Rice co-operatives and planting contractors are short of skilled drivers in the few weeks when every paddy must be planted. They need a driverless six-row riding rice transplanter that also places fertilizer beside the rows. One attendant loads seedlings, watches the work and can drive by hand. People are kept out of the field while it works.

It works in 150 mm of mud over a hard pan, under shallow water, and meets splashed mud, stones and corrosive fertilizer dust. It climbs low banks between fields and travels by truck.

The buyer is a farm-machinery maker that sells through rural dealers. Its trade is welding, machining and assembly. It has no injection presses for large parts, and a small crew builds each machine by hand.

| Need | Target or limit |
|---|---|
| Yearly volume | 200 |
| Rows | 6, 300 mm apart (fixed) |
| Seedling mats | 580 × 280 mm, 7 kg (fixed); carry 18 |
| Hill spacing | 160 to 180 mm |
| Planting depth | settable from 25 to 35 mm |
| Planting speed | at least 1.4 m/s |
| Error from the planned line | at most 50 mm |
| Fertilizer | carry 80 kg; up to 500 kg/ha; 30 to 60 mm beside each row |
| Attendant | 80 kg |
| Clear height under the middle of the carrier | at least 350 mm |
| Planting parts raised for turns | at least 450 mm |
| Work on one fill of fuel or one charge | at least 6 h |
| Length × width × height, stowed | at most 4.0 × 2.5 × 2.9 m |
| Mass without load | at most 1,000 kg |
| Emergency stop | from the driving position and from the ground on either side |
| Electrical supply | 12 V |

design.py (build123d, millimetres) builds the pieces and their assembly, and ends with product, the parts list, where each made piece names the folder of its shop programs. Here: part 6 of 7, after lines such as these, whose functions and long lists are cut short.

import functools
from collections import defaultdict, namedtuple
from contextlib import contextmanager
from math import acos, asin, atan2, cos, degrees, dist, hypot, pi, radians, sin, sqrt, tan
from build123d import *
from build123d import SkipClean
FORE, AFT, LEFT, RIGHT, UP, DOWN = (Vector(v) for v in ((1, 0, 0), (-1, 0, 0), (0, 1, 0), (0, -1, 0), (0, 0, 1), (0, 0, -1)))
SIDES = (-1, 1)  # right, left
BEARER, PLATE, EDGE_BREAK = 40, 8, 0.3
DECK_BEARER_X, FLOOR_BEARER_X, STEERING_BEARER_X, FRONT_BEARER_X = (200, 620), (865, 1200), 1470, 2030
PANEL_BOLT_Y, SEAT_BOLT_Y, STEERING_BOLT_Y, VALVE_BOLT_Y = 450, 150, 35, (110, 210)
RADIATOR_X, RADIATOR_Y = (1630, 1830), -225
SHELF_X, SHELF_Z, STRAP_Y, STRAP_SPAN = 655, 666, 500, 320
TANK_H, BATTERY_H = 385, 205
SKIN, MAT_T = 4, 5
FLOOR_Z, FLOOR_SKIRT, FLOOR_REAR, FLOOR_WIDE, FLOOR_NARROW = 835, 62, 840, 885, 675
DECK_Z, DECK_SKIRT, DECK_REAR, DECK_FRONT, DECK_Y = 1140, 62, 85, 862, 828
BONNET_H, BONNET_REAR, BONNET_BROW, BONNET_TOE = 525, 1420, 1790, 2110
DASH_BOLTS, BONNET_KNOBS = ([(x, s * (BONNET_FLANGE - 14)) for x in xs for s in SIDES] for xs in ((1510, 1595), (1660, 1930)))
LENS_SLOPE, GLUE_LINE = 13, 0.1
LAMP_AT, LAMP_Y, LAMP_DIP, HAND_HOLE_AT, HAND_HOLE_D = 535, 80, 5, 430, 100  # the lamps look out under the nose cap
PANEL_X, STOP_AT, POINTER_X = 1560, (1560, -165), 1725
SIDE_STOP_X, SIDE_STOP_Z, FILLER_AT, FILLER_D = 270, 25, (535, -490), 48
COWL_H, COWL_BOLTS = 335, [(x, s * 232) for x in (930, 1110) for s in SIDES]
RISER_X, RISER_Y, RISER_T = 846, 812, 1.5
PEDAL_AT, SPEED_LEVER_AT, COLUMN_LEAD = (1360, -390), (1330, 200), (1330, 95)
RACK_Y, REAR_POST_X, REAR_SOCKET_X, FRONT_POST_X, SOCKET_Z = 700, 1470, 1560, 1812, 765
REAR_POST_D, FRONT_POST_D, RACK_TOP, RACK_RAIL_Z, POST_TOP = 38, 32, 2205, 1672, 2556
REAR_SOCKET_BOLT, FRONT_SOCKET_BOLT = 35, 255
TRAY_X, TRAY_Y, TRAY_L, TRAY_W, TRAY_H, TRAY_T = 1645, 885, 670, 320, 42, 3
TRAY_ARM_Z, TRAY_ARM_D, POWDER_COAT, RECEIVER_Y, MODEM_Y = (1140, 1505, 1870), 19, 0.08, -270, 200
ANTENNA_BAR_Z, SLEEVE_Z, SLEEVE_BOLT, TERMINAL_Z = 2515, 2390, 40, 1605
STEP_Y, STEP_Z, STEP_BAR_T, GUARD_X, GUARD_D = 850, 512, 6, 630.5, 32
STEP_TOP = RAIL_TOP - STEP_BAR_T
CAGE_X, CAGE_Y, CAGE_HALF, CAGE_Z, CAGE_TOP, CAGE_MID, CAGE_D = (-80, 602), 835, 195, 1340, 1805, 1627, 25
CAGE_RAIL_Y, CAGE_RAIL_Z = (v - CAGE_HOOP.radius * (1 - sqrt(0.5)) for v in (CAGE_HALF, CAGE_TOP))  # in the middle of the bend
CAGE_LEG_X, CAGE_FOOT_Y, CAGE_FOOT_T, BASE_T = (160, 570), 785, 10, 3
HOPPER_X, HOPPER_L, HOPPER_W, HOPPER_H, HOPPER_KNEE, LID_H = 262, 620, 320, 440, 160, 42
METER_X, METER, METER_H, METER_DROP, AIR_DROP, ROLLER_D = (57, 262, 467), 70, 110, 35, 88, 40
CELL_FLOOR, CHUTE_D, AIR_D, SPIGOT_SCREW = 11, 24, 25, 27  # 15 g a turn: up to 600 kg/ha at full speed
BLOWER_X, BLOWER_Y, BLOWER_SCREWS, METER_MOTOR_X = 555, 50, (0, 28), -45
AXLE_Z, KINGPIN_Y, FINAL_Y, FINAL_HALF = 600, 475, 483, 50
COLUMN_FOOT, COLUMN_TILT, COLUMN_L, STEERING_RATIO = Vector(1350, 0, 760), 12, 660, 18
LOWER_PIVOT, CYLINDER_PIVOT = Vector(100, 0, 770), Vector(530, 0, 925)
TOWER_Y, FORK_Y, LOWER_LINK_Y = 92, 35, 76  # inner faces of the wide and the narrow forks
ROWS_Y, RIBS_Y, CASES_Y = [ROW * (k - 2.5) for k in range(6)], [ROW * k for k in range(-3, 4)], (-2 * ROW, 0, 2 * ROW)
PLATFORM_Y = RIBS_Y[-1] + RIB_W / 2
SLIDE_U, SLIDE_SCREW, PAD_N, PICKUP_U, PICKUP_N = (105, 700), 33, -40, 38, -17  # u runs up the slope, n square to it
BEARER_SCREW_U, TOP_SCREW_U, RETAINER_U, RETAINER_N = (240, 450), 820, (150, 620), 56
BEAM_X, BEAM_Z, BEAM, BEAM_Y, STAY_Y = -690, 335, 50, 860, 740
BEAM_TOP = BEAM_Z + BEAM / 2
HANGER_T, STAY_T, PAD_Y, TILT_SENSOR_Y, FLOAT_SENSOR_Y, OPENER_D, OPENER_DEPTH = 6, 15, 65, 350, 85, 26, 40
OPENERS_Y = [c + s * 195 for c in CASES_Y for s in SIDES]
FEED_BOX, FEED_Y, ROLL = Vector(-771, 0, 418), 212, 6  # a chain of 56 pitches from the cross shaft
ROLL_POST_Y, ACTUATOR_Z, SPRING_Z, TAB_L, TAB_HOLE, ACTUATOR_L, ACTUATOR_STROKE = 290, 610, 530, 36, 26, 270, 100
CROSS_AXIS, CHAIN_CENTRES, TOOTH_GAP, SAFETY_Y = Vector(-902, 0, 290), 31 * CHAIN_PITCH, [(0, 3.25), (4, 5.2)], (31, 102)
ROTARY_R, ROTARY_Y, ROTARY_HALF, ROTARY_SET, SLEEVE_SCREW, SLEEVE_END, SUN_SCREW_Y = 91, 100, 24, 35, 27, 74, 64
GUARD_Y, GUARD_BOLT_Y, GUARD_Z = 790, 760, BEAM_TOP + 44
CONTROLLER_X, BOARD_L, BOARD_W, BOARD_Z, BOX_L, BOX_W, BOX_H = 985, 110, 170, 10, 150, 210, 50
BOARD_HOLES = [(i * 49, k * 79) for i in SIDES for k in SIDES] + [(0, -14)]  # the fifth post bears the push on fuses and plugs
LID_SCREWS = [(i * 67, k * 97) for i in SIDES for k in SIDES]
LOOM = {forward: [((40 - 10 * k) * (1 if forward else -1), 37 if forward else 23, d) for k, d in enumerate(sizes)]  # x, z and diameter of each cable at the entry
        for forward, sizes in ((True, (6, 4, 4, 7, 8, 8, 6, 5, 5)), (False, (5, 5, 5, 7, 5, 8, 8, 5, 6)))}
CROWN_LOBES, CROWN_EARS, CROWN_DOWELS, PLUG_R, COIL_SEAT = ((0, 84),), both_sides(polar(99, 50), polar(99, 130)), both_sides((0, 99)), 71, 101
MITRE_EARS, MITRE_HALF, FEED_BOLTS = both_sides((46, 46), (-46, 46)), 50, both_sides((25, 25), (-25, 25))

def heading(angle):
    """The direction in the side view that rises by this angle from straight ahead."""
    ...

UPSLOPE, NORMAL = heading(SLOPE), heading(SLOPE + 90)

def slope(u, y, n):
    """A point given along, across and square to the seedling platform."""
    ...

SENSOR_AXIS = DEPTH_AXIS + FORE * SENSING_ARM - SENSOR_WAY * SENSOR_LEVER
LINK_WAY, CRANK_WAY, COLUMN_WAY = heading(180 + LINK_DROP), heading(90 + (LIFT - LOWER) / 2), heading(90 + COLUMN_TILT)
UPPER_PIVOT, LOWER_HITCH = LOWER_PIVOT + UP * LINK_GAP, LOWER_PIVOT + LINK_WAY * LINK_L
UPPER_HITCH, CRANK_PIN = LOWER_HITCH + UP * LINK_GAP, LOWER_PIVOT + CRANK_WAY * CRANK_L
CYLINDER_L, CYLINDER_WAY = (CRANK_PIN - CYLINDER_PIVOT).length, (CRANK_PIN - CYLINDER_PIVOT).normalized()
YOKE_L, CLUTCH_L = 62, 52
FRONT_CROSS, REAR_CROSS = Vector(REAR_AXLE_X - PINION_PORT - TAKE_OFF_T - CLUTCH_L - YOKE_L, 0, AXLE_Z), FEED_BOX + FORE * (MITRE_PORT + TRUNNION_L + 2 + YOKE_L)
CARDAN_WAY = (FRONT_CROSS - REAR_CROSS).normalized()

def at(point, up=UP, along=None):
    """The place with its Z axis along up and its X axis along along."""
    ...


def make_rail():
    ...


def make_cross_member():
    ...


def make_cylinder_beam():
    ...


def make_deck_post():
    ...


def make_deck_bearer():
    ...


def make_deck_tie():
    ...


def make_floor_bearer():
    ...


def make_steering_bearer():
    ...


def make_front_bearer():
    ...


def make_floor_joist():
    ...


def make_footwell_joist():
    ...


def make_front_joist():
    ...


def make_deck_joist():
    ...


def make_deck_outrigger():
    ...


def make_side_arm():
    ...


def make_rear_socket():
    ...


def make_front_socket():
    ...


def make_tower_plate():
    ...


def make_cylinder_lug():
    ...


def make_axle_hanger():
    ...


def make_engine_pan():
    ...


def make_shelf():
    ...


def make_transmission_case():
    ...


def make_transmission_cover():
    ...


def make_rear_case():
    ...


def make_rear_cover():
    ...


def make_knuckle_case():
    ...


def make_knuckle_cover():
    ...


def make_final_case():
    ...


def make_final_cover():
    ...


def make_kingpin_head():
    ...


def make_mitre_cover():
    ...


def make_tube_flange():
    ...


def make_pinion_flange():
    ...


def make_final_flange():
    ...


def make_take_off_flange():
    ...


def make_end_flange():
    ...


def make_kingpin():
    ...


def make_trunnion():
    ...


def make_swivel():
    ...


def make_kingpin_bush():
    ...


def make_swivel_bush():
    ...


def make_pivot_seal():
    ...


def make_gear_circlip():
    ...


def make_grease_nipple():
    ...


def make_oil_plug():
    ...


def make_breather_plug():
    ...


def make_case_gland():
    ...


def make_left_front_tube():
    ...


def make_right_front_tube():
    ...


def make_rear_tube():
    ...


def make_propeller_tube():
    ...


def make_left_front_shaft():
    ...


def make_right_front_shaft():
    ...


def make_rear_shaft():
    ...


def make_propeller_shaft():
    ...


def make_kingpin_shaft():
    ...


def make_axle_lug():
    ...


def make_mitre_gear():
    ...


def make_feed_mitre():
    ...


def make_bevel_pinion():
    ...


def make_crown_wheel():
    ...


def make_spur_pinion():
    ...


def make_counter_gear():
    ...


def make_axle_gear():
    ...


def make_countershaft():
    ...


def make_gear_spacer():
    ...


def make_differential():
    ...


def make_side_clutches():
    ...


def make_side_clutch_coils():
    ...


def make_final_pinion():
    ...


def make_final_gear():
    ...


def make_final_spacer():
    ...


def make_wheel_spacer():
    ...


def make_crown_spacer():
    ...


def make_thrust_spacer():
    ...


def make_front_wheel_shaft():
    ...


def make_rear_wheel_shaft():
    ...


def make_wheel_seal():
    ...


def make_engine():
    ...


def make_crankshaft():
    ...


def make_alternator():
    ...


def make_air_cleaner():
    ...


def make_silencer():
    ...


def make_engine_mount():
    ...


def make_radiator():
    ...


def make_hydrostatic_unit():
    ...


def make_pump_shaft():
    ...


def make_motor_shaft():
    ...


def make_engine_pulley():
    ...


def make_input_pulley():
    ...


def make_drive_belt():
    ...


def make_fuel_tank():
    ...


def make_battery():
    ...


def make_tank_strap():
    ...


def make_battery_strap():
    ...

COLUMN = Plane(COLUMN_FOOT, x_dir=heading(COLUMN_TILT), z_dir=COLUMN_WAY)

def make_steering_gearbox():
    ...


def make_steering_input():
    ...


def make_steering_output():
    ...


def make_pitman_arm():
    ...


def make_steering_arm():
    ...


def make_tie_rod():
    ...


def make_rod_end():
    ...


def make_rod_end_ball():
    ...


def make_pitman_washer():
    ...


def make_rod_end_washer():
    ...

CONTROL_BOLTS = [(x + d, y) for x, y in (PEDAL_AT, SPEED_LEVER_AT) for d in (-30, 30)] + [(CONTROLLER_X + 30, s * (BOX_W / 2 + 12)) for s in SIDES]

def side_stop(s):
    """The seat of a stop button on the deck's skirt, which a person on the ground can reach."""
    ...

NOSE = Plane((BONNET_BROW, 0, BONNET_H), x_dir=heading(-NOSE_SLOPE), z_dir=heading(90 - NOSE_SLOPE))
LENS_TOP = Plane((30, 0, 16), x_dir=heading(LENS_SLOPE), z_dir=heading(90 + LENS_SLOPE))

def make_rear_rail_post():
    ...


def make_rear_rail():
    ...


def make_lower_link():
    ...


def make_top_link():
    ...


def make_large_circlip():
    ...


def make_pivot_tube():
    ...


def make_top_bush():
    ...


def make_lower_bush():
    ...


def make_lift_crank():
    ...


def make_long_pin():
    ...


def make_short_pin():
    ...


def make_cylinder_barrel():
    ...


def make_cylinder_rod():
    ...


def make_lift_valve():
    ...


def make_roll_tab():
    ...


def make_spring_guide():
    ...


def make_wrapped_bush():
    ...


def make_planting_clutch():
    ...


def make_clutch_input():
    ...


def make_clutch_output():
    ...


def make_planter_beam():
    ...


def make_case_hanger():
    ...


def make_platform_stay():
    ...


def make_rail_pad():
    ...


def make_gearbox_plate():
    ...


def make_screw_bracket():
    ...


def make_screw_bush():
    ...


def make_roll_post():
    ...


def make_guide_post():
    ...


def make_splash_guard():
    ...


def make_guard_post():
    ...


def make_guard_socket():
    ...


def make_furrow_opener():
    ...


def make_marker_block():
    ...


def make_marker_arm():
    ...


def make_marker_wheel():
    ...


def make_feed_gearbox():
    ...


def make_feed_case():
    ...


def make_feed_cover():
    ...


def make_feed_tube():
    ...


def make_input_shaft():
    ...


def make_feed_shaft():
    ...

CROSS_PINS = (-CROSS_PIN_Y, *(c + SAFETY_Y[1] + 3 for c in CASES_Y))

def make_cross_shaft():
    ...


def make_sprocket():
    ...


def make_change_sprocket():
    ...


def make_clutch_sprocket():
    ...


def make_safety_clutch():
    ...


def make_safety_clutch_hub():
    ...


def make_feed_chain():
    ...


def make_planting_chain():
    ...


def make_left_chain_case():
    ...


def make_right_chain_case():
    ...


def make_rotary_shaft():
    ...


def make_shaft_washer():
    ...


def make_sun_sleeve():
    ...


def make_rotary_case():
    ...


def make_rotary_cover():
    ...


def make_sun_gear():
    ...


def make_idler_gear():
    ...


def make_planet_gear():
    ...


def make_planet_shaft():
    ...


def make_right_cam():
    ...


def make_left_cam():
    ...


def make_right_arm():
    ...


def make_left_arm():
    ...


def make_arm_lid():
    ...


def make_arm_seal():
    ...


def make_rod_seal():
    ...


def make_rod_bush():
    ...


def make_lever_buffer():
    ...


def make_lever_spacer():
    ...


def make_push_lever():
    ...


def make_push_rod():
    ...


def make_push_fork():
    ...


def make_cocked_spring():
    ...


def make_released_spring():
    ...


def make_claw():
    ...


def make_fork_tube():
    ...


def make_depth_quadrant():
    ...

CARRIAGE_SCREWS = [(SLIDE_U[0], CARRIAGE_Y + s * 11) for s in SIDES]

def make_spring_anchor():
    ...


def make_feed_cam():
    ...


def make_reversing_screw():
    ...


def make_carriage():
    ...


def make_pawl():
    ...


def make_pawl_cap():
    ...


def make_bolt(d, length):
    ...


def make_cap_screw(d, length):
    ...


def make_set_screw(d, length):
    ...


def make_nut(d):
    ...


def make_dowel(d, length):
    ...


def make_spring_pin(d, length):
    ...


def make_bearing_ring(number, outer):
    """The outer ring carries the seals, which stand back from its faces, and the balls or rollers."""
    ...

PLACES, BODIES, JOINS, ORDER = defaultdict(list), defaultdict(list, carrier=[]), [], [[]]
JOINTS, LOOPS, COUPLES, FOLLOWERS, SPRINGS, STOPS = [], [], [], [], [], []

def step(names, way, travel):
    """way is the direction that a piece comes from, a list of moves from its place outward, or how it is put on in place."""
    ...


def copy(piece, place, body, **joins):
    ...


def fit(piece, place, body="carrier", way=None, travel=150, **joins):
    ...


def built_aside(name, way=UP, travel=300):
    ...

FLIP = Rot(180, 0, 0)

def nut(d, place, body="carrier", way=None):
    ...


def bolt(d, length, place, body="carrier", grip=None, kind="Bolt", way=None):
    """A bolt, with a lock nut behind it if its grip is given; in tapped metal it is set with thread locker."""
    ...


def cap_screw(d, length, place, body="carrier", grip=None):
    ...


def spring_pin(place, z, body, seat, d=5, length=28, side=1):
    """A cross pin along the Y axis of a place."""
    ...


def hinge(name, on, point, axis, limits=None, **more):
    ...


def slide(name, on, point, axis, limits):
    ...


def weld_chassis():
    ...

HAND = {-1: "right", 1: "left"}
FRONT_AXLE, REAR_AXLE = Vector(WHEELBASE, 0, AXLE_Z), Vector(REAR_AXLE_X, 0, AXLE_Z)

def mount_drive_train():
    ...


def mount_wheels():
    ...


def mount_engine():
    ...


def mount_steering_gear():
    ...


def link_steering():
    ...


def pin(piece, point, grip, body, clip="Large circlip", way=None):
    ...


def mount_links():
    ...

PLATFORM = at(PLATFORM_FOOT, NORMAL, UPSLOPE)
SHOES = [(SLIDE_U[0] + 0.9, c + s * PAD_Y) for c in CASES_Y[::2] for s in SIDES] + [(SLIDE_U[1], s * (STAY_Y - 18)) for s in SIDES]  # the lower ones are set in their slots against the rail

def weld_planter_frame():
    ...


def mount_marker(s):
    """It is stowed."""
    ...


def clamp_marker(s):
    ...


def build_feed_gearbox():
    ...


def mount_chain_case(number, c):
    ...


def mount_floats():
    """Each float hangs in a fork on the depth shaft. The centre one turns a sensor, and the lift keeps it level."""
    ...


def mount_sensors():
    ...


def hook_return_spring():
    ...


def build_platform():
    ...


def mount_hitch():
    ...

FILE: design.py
def mount_cardan():
    across = LEFT.cross(CARDAN_WAY)
    rear = at(REAR_CROSS, AFT)
    step([copy("Cardan yoke", rear, "planter input"), copy("Cardan cross", at(REAR_CROSS, FORE), "rear cross"), copy("Cardan bar", at(REAR_CROSS, CARDAN_WAY, across), "cardan bar"),
          copy("Cardan tube", at(FRONT_CROSS, -CARDAN_WAY, across), "cardan tube"), copy("Cardan cross", at(FRONT_CROSS, FORE), "front cross"), copy("Cardan yoke", at(FRONT_CROSS, FORE), "take-off")], FORE, 200)
    spring_pin(rear, YOKE_L - 8, "planter input", "Input shaft-1")
    hinge("rear cross", "planter input", REAR_CROSS, UP, [-55, 55])
    hinge("cardan bar", "rear cross", REAR_CROSS, LEFT, [-30, 80])
    slide("cardan tube", "cardan bar", (REAR_CROSS + FRONT_CROSS) / 2, CARDAN_WAY, [-60, 60])
    hinge("front cross", "cardan tube", FRONT_CROSS, LEFT, [-80, 30])
    LOOPS.extend({"between": ["front cross", "take-off"], "at": FRONT_CROSS + UP * s * 22, "axis": UP} for s in SIDES)


def mount_planter():
    with built_aside("planting unit", AFT, 500):
        weld_planter_frame()
        for s in SIDES:
            mount_marker(s)
        with built_aside("feed gearbox", [LEFT * 15.5, UP * 4, AFT * 26, UP * 700]):
            build_feed_gearbox()
        for x, y in FEED_BOLTS:
            bolt(8, 20, at((FEED_BOX.X + x, y, BEAM_TOP), DOWN), "planter")
        for number, c in enumerate(CASES_Y, 1):
            mount_chain_case(number, c)
        cross = at(CROSS_AXIS, LEFT, heading(ROTARY_SET))
        shaft = fit("Cross shaft", cross, "planting", travel=1450)
        for y in CROSS_PINS:
            spring_pin(cross, y, "planting", shaft, length=40)
        mount_floats()
        for s in SIDES:
            clamp_marker(s)
        mount_sensors()
        mount_hitch()
        mount_cardan()
        fit("Pickup rail", PLATFORM, "planter", [UPSLOPE * 26, NORMAL * 300])
        for _, y in SHOES[:4]:
            bolt(8, 16, at(slope(PICKUP_U, y, PICKUP_N), -NORMAL), "planter")
        for u, y in SHOES:
            fit("Floating shoe" if u == SLIDE_U[1] else "Slide shoe", PLATFORM * Pos(u, y, 0), "planter")
            cap_screw(8, 40, PLATFORM * Pos(u, y, -13), "planter", -13 - PAD_N)
        with built_aside("platform", RIGHT, 2100):
            build_platform()
        for u, y in CARRIAGE_SCREWS:
            bolt(6, 16, PLATFORM * Pos(u, y, 0), "shuttle")
        hook_return_spring()
        for s in SIDES:
            fit("Side guard", at((BEAM_X, 0, GUARD_Z), UP * s), "planter", LEFT * s, 70)
            bolt(8, 40, at((BEAM_X, s * GUARD_BOLT_Y, GUARD_Z + 14)), "planter")
            nut(8, at((BEAM_X, s * GUARD_BOLT_Y, GUARD_Z - 14), DOWN), "planter", [DOWN * 14, AFT * 60])
    pin("Long pin", LOWER_HITCH, 2 * (TOWER_Y + PLATE), "lift")
    pin("Short pin", UPPER_HITCH, 2 * (FORK_Y + PLATE), "hitch")
    spring_pin(at(FRONT_CROSS, FORE), YOKE_L - 8, "take-off", "Clutch output-1", side=-1)


def load_seedlings():
    for y in ROWS_Y:
        fit("Seedling mat", PLATFORM * Pos(0, y, 0), "shuttle", travel=300)
    with built_aside("mat retainers", NORMAL):
        rods = [fit("Retainer rod", at(slope(RETAINER_U[0], 0, RETAINER_N), LEFT), "shuttle")]
        wires = [fit("Mat retainer", PLATFORM * Pos(0, y, RETAINER_N - 6.5), "shuttle", -NORMAL, weld=rods) for y in ROWS_Y]
        fit("Retainer rod", at(slope(RETAINER_U[1], 0, RETAINER_N), LEFT), "shuttle", NORMAL, weld=wires)
    for u in RETAINER_U:
        for s in SIDES:
            nut(8, at(slope(u, s * PLATFORM_Y, RETAINER_N), LEFT * s), "shuttle")


# ---------------------------------------------------------------- covers, column and seat
def stop_button(place, wall):
    fit("Stop button", place)
    fit("Stop button nut", place * Pos(0, 0, -wall) * FLIP, travel=60)


def mount_covers():
    with built_aside("floor", UP, 600):
        floor = fit("Floor", at((0, 0, FLOOR_Z - FLOOR_SKIRT)))
        for x, y in BONNET_KNOBS:
            fit("Press nut", at((x, y, FLOOR_Z)), way=DOWN, travel=20, press=floor)
        fit("Grommet", at((*COLUMN_LEAD, FLOOR_Z)), travel=20, snap=floor)
        for piece, point, screws in (("Brake pedal", PEDAL_AT, CONTROL_BOLTS[:2]), ("Speed lever", SPEED_LEVER_AT, CONTROL_BOLTS[2:4])):
            fit(piece, at((*point, FLOOR_Z)))
            for x, y in screws:
                bolt(8, 16, at((x, y, FLOOR_Z - SKIN), DOWN))
    fit("Bumper", at((0, 0, FLOOR_Z - 140)), travel=300)
    riser = fit("Riser", at((RISER_X, 0, (FLOOR_Z + DECK_Z - SKIN) / 2), FORE, DOWN), way=UP)
    skirt = at((0, 0, DECK_Z - DECK_SKIRT))
    with built_aside("rear deck"):
        deck = fit("Rear deck", skirt)
        for s in SIDES:
            stop_button(skirt * side_stop(s), SKIN)
    fit("Fuel cap", at((*FILLER_AT, SHELF_Z + 4 + TANK_H)), snap="Fuel tank-1")
    for s in SIDES:
        y = s * PANEL_BOLT_Y
        fit("Floor mat", at((0, y, FLOOR_Z)), glue=floor)
        fit("Deck mat", at((0, s * 535, DECK_Z)), glue=deck)
        for x, z in ((FRONT_BEARER_X - 20, 0), (FRONT_BEARER_X + 20, 0), (FLOOR_BEARER_X[0], RISER_T), (FLOOR_BEARER_X[1], MAT_T)):
            bolt(8, 60, at((x, y, FLOOR_Z + z)), grip=SKIN + BEARER + z)
        for x in DECK_BEARER_X:
            bolt(8, 55, at((x, y, DECK_Z)), grip=SKIN + BEARER)
        fit("Riser mat", at((RISER_X + RISER_T, s * 525, 965), FORE, DOWN), glue=riser)
    box = at((CONTROLLER_X, 0, FLOOR_Z))
    fit("Cable seal", box, way=LEFT, travel=20, snap=fit("Controller box", box))
    for x, y in CONTROL_BOLTS[4:]:
        bolt(8, 20, at((x, y, FLOOR_Z + 3)), grip=SKIN + 3)
    fit("Controller board", box * Pos(0, 0, BOARD_Z))
    for x, y in BOARD_HOLES:
        cap_screw(3, 8, box * Pos(x, y, BOARD_Z + 1.6))
    fit("Controller lid", box * Pos(0, 0, BOX_H))
    for x, y in LID_SCREWS:
        cap_screw(4, 12, box * Pos(x, y, BOX_H + 4))
    fit("Seat cowl", at((0, 0, FLOOR_Z)))
    level, top = Pos(0, 0, FLOOR_Z), FLOOR_Z + BONNET_H
    nose = level * Location(NOSE)
    with built_aside("dash cowl", UP, 500):
        fit("Dash cowl", level)
        fit("Instrument panel", at((PANEL_X, 0, top)))
        for s in SIDES:
            bolt(6, 16, at((PANEL_X, s * 70, top - 3), DOWN))
        stop_button(at((*STOP_AT, top)), 3)
    with built_aside("bonnet", UP, 500):
        bonnet = fit("Bonnet", level)
        for s in SIDES:
            fit("Headlamp", nose * Pos(LAMP_AT, s * LAMP_Y, 0))
            nut(10, nose * Pos(LAMP_AT, s * LAMP_Y, -3) * FLIP)
        bedded = nose * Pos(0, 0, GLUE_LINE)
        fit("Nose cap", bedded * Location(LENS_TOP), glue=fit("Lamp cover", bedded, glue=bonnet))
        with built_aside("centre pointer"):
            fit("Centre pointer", Location())
            fit("Nut M6", at((POINTER_X, 0, top)), way=DOWN, travel=30)
        nut(6, at((POINTER_X, 0, top - 3), DOWN))
    for x, y in COWL_BOLTS + DASH_BOLTS:
        bolt(8, 20, at((x, y, FLOOR_Z + 3)))
        nut(8, at((x, y, FLOOR_Z - SKIN), DOWN), way=[DOWN * 22, FORE * 60, DOWN * 800] if x > REAR_SOCKET_X else None)
    for x, y in BONNET_KNOBS:
        fit("Star knob", at((x, y, FLOOR_Z + 3)), travel=25)
    fit("Seat", Location())
    for s in SIDES:
        bolt(8, 60, at((DECK_BEARER_X[1], s * SEAT_BOLT_Y, DECK_Z - SKIN - BEARER), DOWN), way=[DOWN * 62, AFT * 200, DOWN * 700])


def mount_column():
    foot = Location(COLUMN)
    head = foot * Pos(0, 0, COLUMN_L)
    tube = fit("Column tube", foot)
    bolt(8, 10, foot * Pos(0, -35, 62) * Rot(90, 0, 0), kind="Set screw")
    fit("Column shaft", foot, "steering wheel", travel=700)
    fit("Column shroud", foot, travel=700, press=tube)
    step([copy("Steering stator", head, "carrier"), copy("Steering rotor", head, "steering wheel")], COLUMN_WAY, 100)
    bolt(8, 10, head * Pos(0, -35, -15) * Rot(90, 0, 0), kind="Set screw")
    fit("Steering wheel", head * Pos(0, 0, 64), "steering wheel")
    nut(12, head * Pos(0, 0, 84), "steering wheel")

# ---------------------------------------------------------------- fertilizer kit, steps, racks and guidance
def mount_fertilizer(s):
    out, y, under, body = LEFT * s, s * CAGE_Y, CAGE_Z - BASE_T, f"{HAND[s]} meter shaft"
    shaft = at((0, y, under - METER_DROP), FORE, UP)
    with built_aside(f"{HAND[s]} fertilizer unit"):
        foot = fit("Cage foot", at((0, s * CAGE_FOOT_Y, DECK_Z)))
        legs = [fit("Cage leg", at((x, s * CAGE_FOOT_Y, (under + DECK_Z + CAGE_FOOT_T) / 2)), weld=foot) for x in CAGE_LEG_X]
        base = fit("Hopper base", at((0, y, CAGE_Z), DOWN), way=UP, weld=legs)
        hoop = fit("Cage hoop", at((CAGE_X[0], y, 0)), weld=base)
        bars = [fit(piece, at((0, y + k * half, z), FORE), weld=hoop) for piece, half, z in (("Cage rail", CAGE_RAIL_Y, CAGE_RAIL_Z), ("Cage rod", CAGE_HALF, CAGE_MID)) for k in SIDES]
        fit("Cage hoop", at((CAGE_X[1], y, 0), UP, AFT), way=FORE, weld=[base, *bars])
        step([copy("Meter motor", at((METER_MOTOR_X, y, under)), "carrier"), copy("Meter motor output", shaft * Pos(0, 0, METER_MOTOR_X), body)], DOWN, 100)
        for k in SIDES:
            bolt(6, 12, at((METER_MOTOR_X, y + k * 22, CAGE_Z)))
        hopper = fit("Hopper", at((HOPPER_X, y, CAGE_Z)), travel=550)
        for x in METER_X:
            housing = fit("Meter housing", at((x, y, under), UP, FORE * s), way=[DOWN * 30, out * 300])
            for k in SIDES:
                bolt(6, 20, at((x, y + k * 27, CAGE_Z + SKIN)))
            fit("Fluted roller", shaft * Pos(0, 0, x), body, [FORE * 75, DOWN * 30, out * 300])
            fit("Hose spigot", at((x, y - s * METER / 2, under - AIR_DROP), -out), press=housing)
            bolt(5, 10, at((x, y - s * SPIGOT_SCREW, under - AIR_DROP - AIR_D / 2 - 10.03), DOWN), kind="Set screw")
        spindle = fit("Meter shaft", shaft, body, travel=700)
        for x in (METER_MOTOR_X, *METER_X):
            spring_pin(shaft, x + METER / 2 + 8, body, spindle)
        pipe = at((HOPPER_X, y + s * (METER / 2 + 15), under - AIR_DROP + 8), AFT * s, -out)
        duct = fit("Air pipe", pipe, way=out)
        for x in METER_X:
            bolt(6, 45, at((x, y + s * (METER / 2 + 30), under - AIR_DROP + 24), out))
        fit("Air pipe plug", at(pipe.position + AFT * (HOPPER_X - METER_X[0] + METER / 2), AFT), travel=20, press=duct)
        fit("Blower", at((BLOWER_X, y + s * BLOWER_Y, under)), way=DOWN)
        for d in BLOWER_SCREWS:
            bolt(6, 12, at((BLOWER_X + d, y + s * BLOWER_Y, CAGE_Z)))
        fit("Hopper lid", at((HOPPER_X, y, CAGE_Z + HOPPER_H + 3 - LID_H)), rests=hopper)
    for x in DECK_BEARER_X:
        bolt(8, 65, at((x, s * CAGE_FOOT_Y, DECK_Z + CAGE_FOOT_T)), grip=CAGE_FOOT_T + SKIN + BEARER, way=[UP * 66, out * -260, UP * 800])
    hinge(body, "carrier", shaft.position, FORE)


def mount_step(s):
    side = Pos(0, s * STEP_Y, 0)
    with built_aside(f"{HAND[s]} step", [DOWN * 30, LEFT * s * 400]):
        bar = fit("Step bar", side * Pos(0, 0, STEP_TOP))
        fit("Step loop", side, way=DOWN, weld=bar)
        fit("Guard rail", side, way=LEFT * s, weld=bar)
    for x in FLOOR_BEARER_X:
        bolt(8, 60, at((x, s * STEP_Y, FLOOR_Z)), grip=FLOOR_Z - STEP_TOP)
    bolt(8, 70, at((GUARD_X + GUARD_D / 2, s * STEP_Y, CAGE_TOP), FORE), grip=GUARD_D + CAGE_D)


def mount_rack(s):
    out, side = LEFT * s, Pos(0, s * RACK_Y, 0)
    with built_aside(f"{HAND[s]} rack", UP, 400):
        rear = fit("Rear post", side)
        rail = fit("Rack rail", at((REAR_POST_X, s * RACK_Y, RACK_RAIL_Z), FORE), weld=rear)
        front = fit("Front post", side, way=FORE, weld=[rear, rail])
        for z in TRAY_ARM_Z:
            for x, post in ((REAR_POST_X, rear), (FRONT_POST_X, front)):
                fit("Tray arm", at((x, s * RACK_Y, z), out), weld=post)
    bolt(8, 55, at((REAR_SOCKET_X - 22.5, s * RACK_Y, SOCKET_Z + REAR_SOCKET_BOLT), AFT), grip=45)
    bolt(8, 55, at((FRONT_POST_X + 19, s * RACK_Y, SOCKET_Z + FRONT_SOCKET_BOLT), FORE), grip=38)
    for z in TRAY_ARM_Z:
        seat = z + TRAY_ARM_D / 2 + POWDER_COAT
        fit("Tray", at((TRAY_X, s * TRAY_Y, seat + TRAY_H), DOWN), way=out, travel=400)
        for x in (REAR_POST_X, FRONT_POST_X):
            bolt(6, 30, at((x, s * TRAY_Y, seat + TRAY_T)), grip=TRAY_T + POWDER_COAT + TRAY_ARM_D)


def mount_guidance():
    with built_aside("antenna bar"):
        bar = fit("Antenna bar", at((REAR_POST_X, 0, ANTENNA_BAR_Z), LEFT))
        for s in SIDES:
            sleeve = fit("Antenna sleeve", at((REAR_POST_X, s * RACK_Y, 0), UP, AFT * s), way=LEFT * s, weld=bar)
            fit("Antenna cap", at((REAR_POST_X, s * RACK_Y, POST_TOP)), weld=sleeve)
        for s in SIDES:
            fit("Antenna bolt", at((REAR_POST_X, s * RACK_Y, POST_TOP), DOWN), travel=200)
            fit("Antenna", at((REAR_POST_X, s * RACK_Y, POST_TOP + 4)))
        for piece, y, way in (("Receiver", RECEIVER_Y, UP), ("Radio modem", MODEM_Y, DOWN)):
            centre = Vector(REAR_POST_X, y, ANTENNA_BAR_Z)
            fit(piece, at(centre + way * FRONT_POST_D / 2, way))
            for k in SIDES:
                bolt(6, 40, at(centre + LEFT * k * 60 - way * FRONT_POST_D / 2, -way))
    for s in SIDES:
        bolt(8, 55, at((REAR_POST_X + 22.5, s * RACK_Y, SLEEVE_Z + SLEEVE_BOLT), FORE), grip=45)
    fit("Terminal", at((REAR_POST_X, -RACK_Y, TERMINAL_Z)), way=AFT)
    bolt(8, 55, at((REAR_POST_X + REAR_POST_D / 2, -RACK_Y, TERMINAL_Z), FORE))


def assemble():
    weld_chassis()
    mount_steering_gear()
    mount_drive_train()
    link_steering()
    mount_engine()
    mount_links()
    mount_planter()
    mount_wheels()
    mount_covers()
    mount_column()
    for s in SIDES:
        mount_fertilizer(s)
        mount_step(s)
        mount_rack(s)
    mount_guidance()
    load_seedlings()


def in_turn(items, name, parent):
    """The items so ordered that each comes after the one it hangs on."""
    above = {item[name]: item[parent] for item in items}

    def depth(key):
        return 1 + depth(above[key]) if key in above else 0
    return sorted(items, key=lambda item: depth(item[name]))


# ================================================================ cables and hoses
def run(d, body, points):
    """Points with their directions along a route whose corners are rounded."""
    points = [Vector(p) for p in points]
    legs = [b - a for a, b in zip(points, points[1:])]
    ways = [leg.normalized() for leg in legs]
    through = [[body, points[0], ways[0]]]
    for corner, before, after in zip(points[1:], ways, ways[1:]):
        back = max(3.3 * d * tan(radians(before.get_angle(after)) / 2), 2 * d)
        through += [[body, corner - before * back, before], [body, corner + after * back, after]]
    return through + [[body, points[-1], ways[-1]]]


def cable(d, points, *further, finish="black rubber", on="carrier"):
    """A cable with all its cores, or a hose; plugs, ties and hose clips are left out, simplified.

    further: (body, points) for each body that it goes on to in a free loop.
    """
    return {"d": d, "finish": finish, "through": [p for body, route in ((on, points), *further) for p in run(d, body, route)]}


def loom(number, forward, x, points, *further, **look):
    """A cable from a plug of the controller, down through the floor and along under it as far as x; None in a point keeps that height."""
    start, rise, d = LOOM[forward][number]
    start += CONTROLLER_X
    y, z = (170, 778 - 6 * number) if forward else (148, 778 - 8 * number)
    lead = [(start, BOARD_W / 2 - 5, FLOOR_Z + rise), (start, y, FLOOR_Z + rise), (start, y, z), (x, y, z)]
    return cable(d, lead + [tuple(z if v is None else v for v in p) for p in points], *further, **look)


def along_links(y):
    return ("lift", [LOWER_PIVOT + LINK_WAY * 170 + LEFT * y, LOWER_HITCH - LINK_WAY * 150 + LEFT * y, LOWER_HITCH - LINK_WAY * 90 + LEFT * y + UP * 90])


def cables():
    top, mast, bar = FLOOR_Z + BONNET_H, REAR_POST_X - 40, ANTENNA_BAR_Z + 42
    lamps = [NOSE.from_local_coords((LAMP_AT, s * LAMP_Y, -16)) + UP * FLOOR_Z for s in SIDES]
    behind = [lamp - NOSE.z_dir * 40 for lamp in lamps]
    plus, minus = (Vector(SHELF_X + 55, STRAP_Y + s * 120, SHELF_Z + BATTERY_H + 16) for s in SIDES)
    ports = [CYLINDER_PIVOT + CYLINDER_WAY * z + UP * 40 for z in (55, 241)]
    stops = [(side_stop(s) * Pos(0, 0, -47)).position + UP * (DECK_Z - DECK_SKIRT) for s in SIDES]
    gland, coils = (REAR_AXLE + heading(125) * r + RIGHT * 36 for r in (PLUG_R, 50))
    power = [
        loom(0, False, 790, [(790, 148, 950), plus + UP * 60, plus], finish="red rubber"),
        loom(1, False, 778, [(778, 148, 975), minus + UP * 85, minus]),
        cable(12, [plus + Vector(9, 0, -8), (800, 380, 879), (800, 240, 879), (800, 240, 770), (1590, 240, 770), (1590, 160, 770)], finish="red rubber"),  # starter
        cable(12, [minus + Vector(9, 0, -8), (820, 620, 879), (820, 258, 879), (820, 258, 775), (1560, 258, 775), (1560, 120, 860), (1640, 120, 860)]),  # earth
        cable(7, [(1907, -90, 924), (1907, -90, 1050), (1850, 190, 1050), (1600, 190, 900), (1600, 140, 860), (1600, 140, 809)], finish="red rubber"),  # alternator
        cable(5, [(1907, -150, 864), (1907, -197, 864), (1845, -197, 864)]),  # fan
    ]
    controls = [
        loom(0, True, 1365, [(1365, 170, 720)]),  # swash-plate actuator
        loom(1, True, 1290, [(*SPEED_LEVER_AT, None), (*SPEED_LEVER_AT, FLOOR_Z)]),
        loom(2, True, 1255, [(1255, -210, None), (1255, -265, 801), (1255, -345, 801), (*PEDAL_AT, 790), (*PEDAL_AT, FLOOR_Z)]),
        loom(3, True, 1235, [(1235, 80, 778), (1235, -210, 778), (1235, -265, 801), (1235, -400, 801), (1380, -560, 750), (1510, -RACK_Y, 750), (1510, -RACK_Y, 890), (mast, -RACK_Y, 1020), (mast, -RACK_Y, TERMINAL_Z - 24)]),
        loom(4, True, 1270, [(*COLUMN_LEAD, None), (*COLUMN_LEAD, 900), (1206, 135, 1360), (1206, 135, 1435), (1206, 88, 1435)]),  # steering motor
        loom(5, True, 1508, [(1508, 170, 1280), (PANEL_X, 0, 1280), (PANEL_X, 0, top)]),
        loom(6, True, 1520, [(1520, 170, 1250), (*STOP_AT, 1250), (*STOP_AT, top - 47)]),
        loom(7, True, 1530, [(1530, 170, 900), (1560, 245, 900), (1985, 245, 900), behind[1], lamps[1]]),  # head lamps, with a plug at the bonnet's seam
        loom(8, True, 1542, [(1590, 100, 690), (1590, -60, 690), (1590, -60, 900), (1640, -60, 900)]),  # fuel solenoid and senders
        cable(5, [lamps[1], behind[1], behind[0], lamps[0]]),
        loom(2, False, 700, [(620, 230, None), (620, 230, CYLINDER_PIVOT.Z - 123)]),  # lift valve
        loom(3, False, 380, [(300, 120, 830), (160, 120, 830)], along_links(112), ("roll actuator", [(BEAM_X + 60, 150, ACTUATOR_Z + 42), (BEAM_X + 24, 150, ACTUATOR_Z + 42)])),
        loom(4, False, 380, [(300, 132, 830), (160, 132, 830)], along_links(124), ("planter", [(-662, ROLL_POST_Y, 620), (-662, ROLL_POST_Y, 520), (BEAM_X, TILT_SENSOR_Y, 500), (BEAM_X, TILT_SENSOR_Y, BEAM_TOP + 24)])),
        loom(8, False, 300, [(260, 148, 680), (-100, 148, 680), (-100, 148, AXLE_Z), (-100, 35, AXLE_Z)]),  # planting clutch
        cable(5, [(-100, -35, AXLE_Z), (-100, -130, AXLE_Z), gland + RIGHT * 94, gland, coils]),  # on to the side clutches
        loom(7, False, 320, [(320, 148, 1040), (SIDE_STOP_X, 660, 1085), stops[1]]),
        cable(5, [stops[1], (SIDE_STOP_X - 8, 660, 1085), (SIDE_STOP_X - 8, -660, 1085), stops[0]]),
        cable(5, [(BEAM_X + 18, TILT_SENSOR_Y, 372), (-625, TILT_SENSOR_Y, 372), (-625, 175, SENSOR_AXIS.Z), SENSOR_AXIS + LEFT * 140, SENSOR_AXIS + LEFT * (FLOAT_SENSOR_Y + 14)], on="planter"),  # float sensor
        cable(4, [(PANEL_X, -5, top), (PANEL_X, -5, 1310), (1500, -5, 1310), (1500, 60, 900), (1610, 60, 900), (1610, 60, 810)]),  # key switch to starter solenoid
    ]
    guidance = [
        cable(7, [(mast, -RACK_Y, TERMINAL_Z + 24), (mast, -RACK_Y, 2490), (mast, -480, 2490), (mast, -420, bar), (mast, RECEIVER_Y - 90, bar)]),
        cable(5, [(mast, RECEIVER_Y + 90, bar), (mast, -60, bar), (mast, 40, 2481), (mast, MODEM_Y - 80, 2481)]),
        *(cable(5, [(REAR_POST_X, RECEIVER_Y + s * 90, bar), (REAR_POST_X, s * 560, bar - 18), (REAR_POST_X, s * 630, POST_TOP + 16), (REAR_POST_X, s * (RACK_Y - 26), POST_TOP + 16)]) for s in SIDES),
    ]
    hoses = [
        cable(13, [(1490, 155, 620), (1550, 155, 620), (1550, 30, 620), (1550, 30, 722)]),  # pump to power steering
        cable(13, [(1300, 0, 750), (750, 0, 750), (750, 110, 875), (652, 110, 875)]),  # on to the lift valve
        cable(13, [(652, 205, 875), (730, 205, 875), (730, 205, 690), (1240, 205, 690), (1290, 205, 630), (1338, 205, 630)]),  # return
        *(cable(13, [(588, y, 875), (530, y, 875), (500, y, 930)], ("cylinder", [port + UP * 40, port])) for y, port in zip((150, 205), ports)),
        cable(8, [(FILLER_AT[0] - FILLER_D / 2 - 3, FILLER_AT[1], 1085), (415, FILLER_AT[1], 1085), (415, FILLER_AT[1], 640), (560, -200, 640), (1560, -170, 700), (1590, -100, 860), (1640, -100, 860)]),  # fuel
        *(cable(28, [(x, RADIATOR_Y + a, z), (x, b, z)]) for x, a, b, z in ((1700, 24, -145, 1005), (1672, 16, -150, 680))),  # coolant
    ]
    for number, s in enumerate(SIDES, 5):
        motor, blower = (METER_MOTOR_X, s * CAGE_Y), (BLOWER_X + 10, s * (CAGE_Y + BLOWER_Y))
        controls.append(loom(number, False, 340 + 6 * s, [(340 + 6 * s, 148, 1075), (340, s * 700, 1060), (250, motor[1], 1060), (*motor, 1060), (*motor, CAGE_Z - 124)]))
        controls.append(cable(5, [(METER_MOTOR_X, blower[1], CAGE_Z - 124), (METER_MOTOR_X, blower[1], 1185), (*blower, 1185), (*blower, CAGE_Z - 114)]))
        for k, (x, y) in enumerate(zip(METER_X, sorted(OPENERS_Y, reverse=True))):  # fertilizer hoses
            lane, z, mouth = s * (660 - 35 * k), CAGE_Z - BASE_T - AIR_DROP, BEAM_X + (BEAM + OPENER_D) / 2
            down = ("planter", [(-560, s * y, 680), (mouth, s * y, 550), (mouth, s * y, BEAM_Z + 140)])
            hoses.append(cable(32, [(x, s * (CAGE_Y - METER / 2 - 30), z), (x, lane, z), (-110, lane, 1215 - 12 * k)], down, finish="#b9bab4 plastic"))
    return power + controls + guidance + hoses


if __name__ == "__main__":
    assemble()
    assembly = Compound(children=[
        *[place * make_rail() for place in PLACES["Rail"]],  # Rail
        *[place * make_cross_member() for place in PLACES["Cross member"]],  # Cross member
        *[place * make_floor_bearer() for place in PLACES["Floor bearer"]],  # Floor bearer
        *[place * make_steering_bearer() for place in PLACES["Steering bearer"]],  # Steering bearer
        *[place * make_front_bearer() for place in PLACES["Front bearer"]],  # Front bearer
        *[place * make_deck_post() for place in PLACES["Deck post"]],  # Deck post
        *[place * make_cylinder_beam() for place in PLACES["Cylinder beam"]],  # Cylinder beam
        *[place * make_deck_bearer() for place in PLACES["Deck bearer"]],  # Deck bearer
        *[place * make_floor_joist() for place in PLACES["Floor joist"]],  # Floor joist
        *[place * make_footwell_joist() for place in PLACES["Footwell joist"]],  # Footwell joist
        *[place * make_front_joist() for place in PLACES["Front joist"]],  # Front joist
        *[place * make_deck_joist() for place in PLACES["Deck joist"]],  # Deck joist
        *[place * make_deck_outrigger() for place in PLACES["Deck outrigger"]],  # Deck outrigger
        *[place * make_engine_pan() for place in PLACES["Engine pan"]],  # Engine pan
        *[place * make_deck_tie() for place in PLACES["Deck tie"]],  # Deck tie
        *[place * make_rear_rail_post() for place in PLACES["Rear rail post"]],  # Rear rail post
        *[place * make_rear_rail() for place in PLACES["Rear rail"]],  # Rear rail
        *[place * make_tower_plate() for place in PLACES["Tower plate"]],  # Tower plate
        *[place * make_cylinder_lug() for place in PLACES["Cylinder lug"]],  # Cylinder lug
        *[place * make_axle_hanger() for place in PLACES["Axle hanger"]],  # Axle hanger
        *[place * make_shelf() for place in PLACES["Shelf"]],  # Shelf
        *[place * make_side_arm() for place in PLACES["Side arm"]],  # Side arm
        *[place * make_rear_socket() for place in PLACES["Rear socket"]],  # Rear socket
        *[place * make_front_socket() for place in PLACES["Front socket"]],  # Front socket
        *[place * make_steering_gearbox() for place in PLACES["Steering gearbox"]],  # Steering gearbox
        *[place * make_steering_input() for place in PLACES["Steering input"]],  # Steering input
        *[place * make_steering_output() for place in PLACES["Steering output"]],  # Steering output
        *[place * make_bolt(10, 55) for place in PLACES["Bolt M10x55"]],  # Bolt M10x55
        *[place * make_transmission_case() for place in PLACES["Transmission case"]],  # Transmission case
        *[place * make_bearing_ring("NJ204", True) for place in PLACES["Bearing NJ204 outer"]],  # Bearing NJ204 outer
        *[place * make_bearing_ring("NJ204", False) for place in PLACES["Bearing NJ204 inner"]],  # Bearing NJ204 inner
        *[place * make_differential() for place in PLACES["Differential"]],  # Differential
        *[place * make_crown_wheel() for place in PLACES["Crown wheel"]],  # Crown wheel
        *[place * make_axle_gear() for place in PLACES["Axle gear"]],  # Axle gear
        *[place * make_gear_spacer() for place in PLACES["Gear spacer"]],  # Gear spacer
        *[place * make_countershaft() for place in PLACES["Countershaft"]],  # Countershaft
        *[place * make_spur_pinion() for place in PLACES["Spur pinion"]],  # Spur pinion
        *[place * make_spring_pin(5, 28) for place in PLACES["Spring pin 5x28"]],  # Spring pin 5x28
        *[place * make_counter_gear() for place in PLACES["Counter gear"]],  # Counter gear
        *[place * make_dowel(8, 24) for place in PLACES["Dowel 8x24"]],  # Dowel 8x24
        *[place * make_oil_plug() for place in PLACES["Oil plug"]],  # Oil plug
        *[place * make_breather_plug() for place in PLACES["Breather plug"]],  # Breather plug
        *[place * make_transmission_cover() for place in PLACES["Transmission cover"]],  # Transmission cover
        *[place * make_cap_screw(8, 25) for place in PLACES["Cap screw M8x25"]],  # Cap screw M8x25
        *[place * make_right_front_tube() for place in PLACES["Right front tube"]],  # Right front tube
        *[place * make_axle_lug() for place in PLACES["Axle lug"]],  # Axle lug
        *[place * make_tube_flange() for place in PLACES["Tube flange"]],  # Tube flange
        *[place * make_pinion_flange() for place in PLACES["Pinion flange"]],  # Pinion flange
        *[place * make_bearing_ring(6006, True) for place in PLACES["Bearing 6006 outer"]],  # Bearing 6006 outer
        *[place * make_bearing_ring(6006, False) for place in PLACES["Bearing 6006 inner"]],  # Bearing 6006 inner
        *[place * make_mitre_gear() for place in PLACES["Mitre gear"]],  # Mitre gear
        *[place * make_bearing_ring("DU3058", True) for place in PLACES["Bearing DU3058 outer"]],  # Bearing DU3058 outer
        *[place * make_bearing_ring("DU3058", False) for place in PLACES["Bearing DU3058 inner"]],  # Bearing DU3058 inner
        *[place * make_gear_circlip() for place in PLACES["Gear circlip"]],  # Gear circlip
        *[place * make_right_front_shaft() for place in PLACES["Right front shaft"]],  # Right front shaft
        *[place * make_bolt(8, 25) for place in PLACES["Bolt M8x25"]],  # Bolt M8x25
        *[place * make_kingpin_head() for place in PLACES["Kingpin head"]],  # Kingpin head
        *[place * make_kingpin() for place in PLACES["Kingpin"]],  # Kingpin
        *[place * make_mitre_cover() for place in PLACES["Mitre cover"]],  # Mitre cover
        *[place * make_bolt(6, 16) for place in PLACES["Bolt M6x16"]],  # Bolt M6x16
        *[place * make_knuckle_case() for place in PLACES["Knuckle case"]],  # Knuckle case
        *[place * make_crown_spacer() for place in PLACES["Crown spacer"]],  # Crown spacer
        *[place * make_front_wheel_shaft() for place in PLACES["Front wheel shaft"]],  # Front wheel shaft
        *[place * make_thrust_spacer() for place in PLACES["Thrust spacer"]],  # Thrust spacer
        *[place * make_knuckle_cover() for place in PLACES["Knuckle cover"]],  # Knuckle cover
        *[place * make_wheel_seal() for place in PLACES["Wheel seal"]],  # Wheel seal
        *[place * make_swivel() for place in PLACES["Swivel"]],  # Swivel
        *[place * make_swivel_bush() for place in PLACES["Swivel bush"]],  # Swivel bush
        *[place * make_kingpin_bush() for place in PLACES["Kingpin bush"]],  # Kingpin bush
        *[place * make_bevel_pinion() for place in PLACES["Bevel pinion"]],  # Bevel pinion
        *[place * make_steering_arm() for place in PLACES["Steering arm"]],  # Steering arm
        *[place * make_bolt(8, 35) for place in PLACES["Bolt M8x35"]],  # Bolt M8x35
        *[place * make_grease_nipple() for place in PLACES["Grease nipple"]],  # Grease nipple
        *[place * make_pivot_seal() for place in PLACES["Pivot seal"]],  # Pivot seal
        *[place * make_kingpin_shaft() for place in PLACES["Kingpin shaft"]],  # Kingpin shaft
        *[place * make_spring_pin(6, 50) for place in PLACES["Spring pin 6x50"]],  # Spring pin 6x50
        *[place * make_left_front_tube() for place in PLACES["Left front tube"]],  # Left front tube
        *[place * make_left_front_shaft() for place in PLACES["Left front shaft"]],  # Left front shaft
        *[place * make_propeller_tube() for place in PLACES["Propeller tube"]],  # Propeller tube
        *[place * make_propeller_shaft() for place in PLACES["Propeller shaft"]],  # Propeller shaft
        *[place * make_rear_case() for place in PLACES["Rear case"]],  # Rear case
        *[place * make_side_clutch_coils() for place in PLACES["Side clutch coils"]],  # Side clutch coils
        *[place * make_case_gland() for place in PLACES["Case gland"]],  # Case gland
        *[place * make_take_off_flange() for place in PLACES["Take off flange"]],  # Take off flange
        *[place * make_planting_clutch() for place in PLACES["Planting clutch"]],  # Planting clutch
        *[place * make_clutch_input() for place in PLACES["Clutch input"]],  # Clutch input
        *[place * make_clutch_output() for place in PLACES["Clutch output"]],  # Clutch output
        *[place * make_bolt(8, 50) for place in PLACES["Bolt M8x50"]],  # Bolt M8x50
        *[place * make_side_clutches() for place in PLACES["Side clutches"]],  # Side clutches
        *[place * make_rear_cover() for place in PLACES["Rear cover"]],  # Rear cover
        *[place * make_bolt(8, 20) for place in PLACES["Bolt M8x20"]],  # Bolt M8x20
        *[place * make_rear_tube() for place in PLACES["Rear tube"]],  # Rear tube
        *[place * make_final_flange() for place in PLACES["Final flange"]],  # Final flange
        *[place * make_rear_shaft() for place in PLACES["Rear shaft"]],  # Rear shaft
        *[place * make_final_case() for place in PLACES["Final case"]],  # Final case
        *[place * make_dowel(10, 30) for place in PLACES["Dowel 10x30"]],  # Dowel 10x30
        *[place * make_bolt(10, 30) for place in PLACES["Bolt M10x30"]],  # Bolt M10x30
        *[place * make_final_pinion() for place in PLACES["Final pinion"]],  # Final pinion
        *[place * make_bearing_ring(6306, True) for place in PLACES["Bearing 6306 outer"]],  # Bearing 6306 outer
        *[place * make_bearing_ring(6306, False) for place in PLACES["Bearing 6306 inner"]],  # Bearing 6306 inner
        *[place * make_rear_wheel_shaft() for place in PLACES["Rear wheel shaft"]],  # Rear wheel shaft
        *[place * make_final_spacer() for place in PLACES["Final spacer"]],  # Final spacer
        *[place * make_final_gear() for place in PLACES["Final gear"]],  # Final gear
        *[place * make_wheel_spacer() for place in PLACES["Wheel spacer"]],  # Wheel spacer
        *[place * make_final_cover() for place in PLACES["Final cover"]],  # Final cover
        *[place * make_hydrostatic_unit() for place in PLACES["Hydrostatic unit"]],  # Hydrostatic unit
        *[place * make_pump_shaft() for place in PLACES["Pump shaft"]],  # Pump shaft
        *[place * make_motor_shaft() for place in PLACES["Motor shaft"]],  # Motor shaft
        *[place * make_cap_screw(8, 80) for place in PLACES["Cap screw M8x80"]],  # Cap screw M8x80
        *[place * make_input_pulley() for place in PLACES["Input pulley"]],  # Input pulley
        *[place * make_bolt(10, 25) for place in PLACES["Bolt M10x25"]],  # Bolt M10x25
        *[place * make_bolt(12, 35) for place in PLACES["Bolt M12x35"]],  # Bolt M12x35
        *[place * make_nut(12) for place in PLACES["Nut M12"]],  # Nut M12
        *[place * make_pitman_arm() for place in PLACES["Pitman arm"]],  # Pitman arm
        *[place * make_pitman_washer() for place in PLACES["Pitman washer"]],  # Pitman washer
        *[place * make_nut(16) for place in PLACES["Nut M16"]],  # Nut M16
        *[place * make_rod_end_washer() for place in PLACES["Rod end washer"]],  # Rod end washer
        *[place * make_tie_rod() for place in PLACES["Tie rod"]],  # Tie rod
        *[place * make_rod_end() for place in PLACES["Rod end"]],  # Rod end
        *[place * make_rod_end_ball() for place in PLACES["Rod end ball"]],  # Rod end ball
        *[place * make_bolt(12, 55) for place in PLACES["Bolt M12x55"]],  # Bolt M12x55
        *[place * make_bolt(12, 45) for place in PLACES["Bolt M12x45"]],  # Bolt M12x45
        *[place * make_engine_mount() for place in PLACES["Engine mount"]],  # Engine mount
        *[place * make_nut(10) for place in PLACES["Nut M10"]],  # Nut M10
        *[place * make_engine() for place in PLACES["Engine"]],  # Engine
        *[place * make_alternator() for place in PLACES["Alternator"]],  # Alternator
        *[place * make_air_cleaner() for place in PLACES["Air cleaner"]],  # Air cleaner
        *[place * make_silencer() for place in PLACES["Silencer"]],  # Silencer
        *[place * make_crankshaft() for place in PLACES["Crankshaft"]],  # Crankshaft
        *[place * make_engine_pulley() for place in PLACES["Engine pulley"]],  # Engine pulley
        *[place * make_drive_belt() for place in PLACES["Drive belt"]],  # Drive belt
        *[place * make_radiator() for place in PLACES["Radiator"]],  # Radiator
        *[place * make_fuel_tank() for place in PLACES["Fuel tank"]],  # Fuel tank
        *[place * make_tank_strap() for place in PLACES["Tank strap"]],  # Tank strap
        *[place * make_nut(8) for place in PLACES["Nut M8"]],  # Nut M8
        *[place * make_battery() for place in PLACES["Battery"]],  # Battery
        *[place * make_battery_strap() for place in PLACES["Battery strap"]],  # Battery strap
        *[place * make_lift_valve() for place in PLACES["Lift valve"]],  # Lift valve
        *[place * make_bolt(8, 55) for place in PLACES["Bolt M8x55"]],  # Bolt M8x55
        *[place * make_pivot_tube() for place in PLACES["Pivot tube"]],  # Pivot tube
        *[place * make_lift_crank() for place in PLACES["Lift crank"]],  # Lift crank
        *[place * make_lower_link() for place in PLACES["Lower link"]],  # Lower link
        *[place * make_lower_bush() for place in PLACES["Lower bush"]],  # Lower bush
        *[place * make_long_pin() for place in PLACES["Long pin"]],  # Long pin
        *[place * make_large_circlip() for place in PLACES["Large circlip"]],  # Large circlip
        *[place * make_cylinder_barrel() for place in PLACES["Cylinder barrel"]],  # Cylinder barrel
        *[place * make_cylinder_rod() for place in PLACES["Cylinder rod"]],  # Cylinder rod
        *[place * make_short_pin() for place in PLACES["Short pin"]],  # Short pin
        *[place * make_top_link() for place in PLACES["Top link"]],  # Top link
        *[place * make_top_bush() for place in PLACES["Top bush"]],  # Top bush
        *[place * make_planter_beam() for place in PLACES["Planter beam"]],  # Planter beam
        *[place * make_case_hanger() for place in PLACES["Case hanger"]],  # Case hanger
        *[place * make_rail_pad() for place in PLACES["Rail pad"]],  # Rail pad
        *[place * make_gearbox_plate() for place in PLACES["Gearbox plate"]],  # Gearbox plate
        *[place * make_screw_bracket() for place in PLACES["Screw bracket"]],  # Screw bracket
        *[place * make_furrow_opener() for place in PLACES["Furrow opener"]],  # Furrow opener
        *[place * make_platform_stay() for place in PLACES["Platform stay"]],  # Platform stay
        *[place * make_roll_post() for place in PLACES["Roll post"]],  # Roll post
        *[place * make_roll_tab() for place in PLACES["Roll tab"]],  # Roll tab
        *[place * make_splash_guard() for place in PLACES["Splash guard"]],  # Splash guard
        *[place * make_marker_block() for place in PLACES["Marker block"]],  # Marker block
        *[place * make_guard_post() for place in PLACES["Guard post"]],  # Guard post
        *[place * make_guard_socket() for place in PLACES["Guard socket"]],  # Guard socket
        *[place * make_guide_post() for place in PLACES["Guide post"]],  # Guide post
        *[place * make_spring_guide() for place in PLACES["Spring guide"]],  # Spring guide
        *[place * make_depth_quadrant() for place in PLACES["Depth quadrant"]],  # Depth quadrant
        *[place * make_wrapped_bush() for place in PLACES["Wrapped bush"]],  # Wrapped bush
        *[place * make_screw_bush() for place in PLACES["Screw bush"]],  # Screw bush
        *[place * make_marker_arm() for place in PLACES["Marker arm"]],  # Marker arm
        *[place * make_spring_pin(4, 16) for place in PLACES["Spring pin 4x16"]],  # Spring pin 4x16
        *[place * make_marker_wheel() for place in PLACES["Marker wheel"]],  # Marker wheel
        *[place * make_feed_gearbox() for place in PLACES["Feed gearbox"]],  # Feed gearbox
        *[place * make_trunnion() for place in PLACES["Trunnion"]],  # Trunnion
        *[place * make_feed_mitre() for place in PLACES["Feed mitre"]],  # Feed mitre
        *[place * make_input_shaft() for place in PLACES["Input shaft"]],  # Input shaft
        *[place * make_feed_tube() for place in PLACES["Feed tube"]],  # Feed tube
        *[place * make_feed_shaft() for place in PLACES["Feed shaft"]],  # Feed shaft
        *[place * make_feed_case() for place in PLACES["Feed case"]],  # Feed case
        *[place * make_bearing_ring(6806, True) for place in PLACES["Bearing 6806 outer"]],  # Bearing 6806 outer
        *[place * make_bearing_ring(6806, False) for place in PLACES["Bearing 6806 inner"]],  # Bearing 6806 inner
        *[place * make_sprocket() for place in PLACES["Sprocket"]],  # Sprocket
        *[place * make_change_sprocket() for place in PLACES["Change sprocket"]],  # Change sprocket
        *[place * make_feed_chain() for place in PLACES["Feed chain"]],  # Feed chain
        *[place * make_dowel(6, 20) for place in PLACES["Dowel 6x20"]],  # Dowel 6x20
        *[place * make_feed_cover() for place in PLACES["Feed cover"]],  # Feed cover
        *[place * make_cap_screw(6, 20) for place in PLACES["Cap screw M6x20"]],  # Cap screw M6x20
        *[place * make_end_flange() for place in PLACES["End flange"]],  # End flange
        *[place * make_reversing_screw() for place in PLACES["Reversing screw"]],  # Reversing screw
        *[place * make_feed_cam() for place in PLACES["Feed cam"]],  # Feed cam
        *[place * make_spring_pin(5, 40) for place in PLACES["Spring pin 5x40"]],  # Spring pin 5x40
        *[place * make_carriage() for place in PLACES["Carriage"]],  # Carriage
        *[place * make_spring_anchor() for place in PLACES["Spring anchor"]],  # Spring anchor
        *[place * make_pawl() for place in PLACES["Pawl"]],  # Pawl
        *[place * make_pawl_cap() for place in PLACES["Pawl cap"]],  # Pawl cap
        *[place * make_cap_screw(5, 12) for place in PLACES["Cap screw M5x12"]],  # Cap screw M5x12
        *[place * make_left_chain_case() for place in PLACES["Left chain case"]],  # Left chain case
        *[place * make_clutch_sprocket() for place in PLACES["Clutch sprocket"]],  # Clutch sprocket
        *[place * make_planting_chain() for place in PLACES["Planting chain"]],  # Planting chain
        *[place * make_right_chain_case() for place in PLACES["Right chain case"]],  # Right chain case
        *[place * make_rotary_shaft() for place in PLACES["Rotary shaft"]],  # Rotary shaft
        *[place * make_sun_sleeve() for place in PLACES["Sun sleeve"]],  # Sun sleeve
        *[place * make_cap_screw(6, 16) for place in PLACES["Cap screw M6x16"]],  # Cap screw M6x16
        *[place * make_rotary_case() for place in PLACES["Rotary case"]],  # Rotary case
        *[place * make_sun_gear() for place in PLACES["Sun gear"]],  # Sun gear
        *[place * make_set_screw(8, 8) for place in PLACES["Set screw M8x8"]],  # Set screw M8x8
        *[place * make_dowel(10, 36) for place in PLACES["Dowel 10x36"]],  # Dowel 10x36
        *[place * make_idler_gear() for place in PLACES["Idler gear"]],  # Idler gear
        *[place * make_bearing_ring(6902, True) for place in PLACES["Bearing 6902 outer"]],  # Bearing 6902 outer
        *[place * make_bearing_ring(6902, False) for place in PLACES["Bearing 6902 inner"]],  # Bearing 6902 inner
        *[place * make_planet_shaft() for place in PLACES["Planet shaft"]],  # Planet shaft
        *[place * make_planet_gear() for place in PLACES["Planet gear"]],  # Planet gear
        *[place * make_dowel(5, 16) for place in PLACES["Dowel 5x16"]],  # Dowel 5x16
        *[place * make_rotary_cover() for place in PLACES["Rotary cover"]],  # Rotary cover
        *[place * make_cap_screw(5, 20) for place in PLACES["Cap screw M5x20"]],  # Cap screw M5x20
        *[place * make_shaft_washer() for place in PLACES["Shaft washer"]],  # Shaft washer
        *[place * make_right_cam() for place in PLACES["Right cam"]],  # Right cam
        *[place * make_right_arm() for place in PLACES["Right arm"]],  # Right arm
        *[place * make_rod_bush() for place in PLACES["Rod bush"]],  # Rod bush
        *[place * make_cocked_spring() for place in PLACES["Cocked spring"]],  # Cocked spring
        *[place * make_rod_seal() for place in PLACES["Rod seal"]],  # Rod seal
        *[place * make_push_rod() for place in PLACES["Push rod"]],  # Push rod
        *[place * make_push_fork() for place in PLACES["Push fork"]],  # Push fork
        *[place * make_dowel(6, 30) for place in PLACES["Dowel 6x30"]],  # Dowel 6x30
        *[place * make_push_lever() for place in PLACES["Push lever"]],  # Push lever
        *[place * make_lever_spacer() for place in PLACES["Lever spacer"]],  # Lever spacer
        *[place * make_lever_buffer() for place in PLACES["Lever buffer"]],  # Lever buffer
        *[place * make_arm_lid() for place in PLACES["Arm lid"]],  # Arm lid
        *[place * make_arm_seal() for place in PLACES["Arm seal"]],  # Arm seal
        *[place * make_cap_screw(4, 16) for place in PLACES["Cap screw M4x16"]],  # Cap screw M4x16
        *[place * make_claw() for place in PLACES["Claw"]],  # Claw
        *[place * make_cap_screw(4, 12) for place in PLACES["Cap screw M4x12"]],  # Cap screw M4x12
        *[place * make_released_spring() for place in PLACES["Released spring"]],  # Released spring
        *[place * make_left_cam() for place in PLACES["Left cam"]],  # Left cam

        *[place * make_left_arm() for place in PLACES["Left arm"]],  # Left arm
        *[place * make_safety_clutch() for place in PLACES["Safety clutch"]],  # Safety clutch
        *[place * make_safety_clutch_hub() for place in PLACES["Safety clutch hub"]],  # Safety clutch hub
        *[place * make_cross_shaft() for place in PLACES["Cross shaft"]],  # Cross shaft
        *[place * make_fork_tube() for place in PLACES["Fork tube"]],  # Fork tube
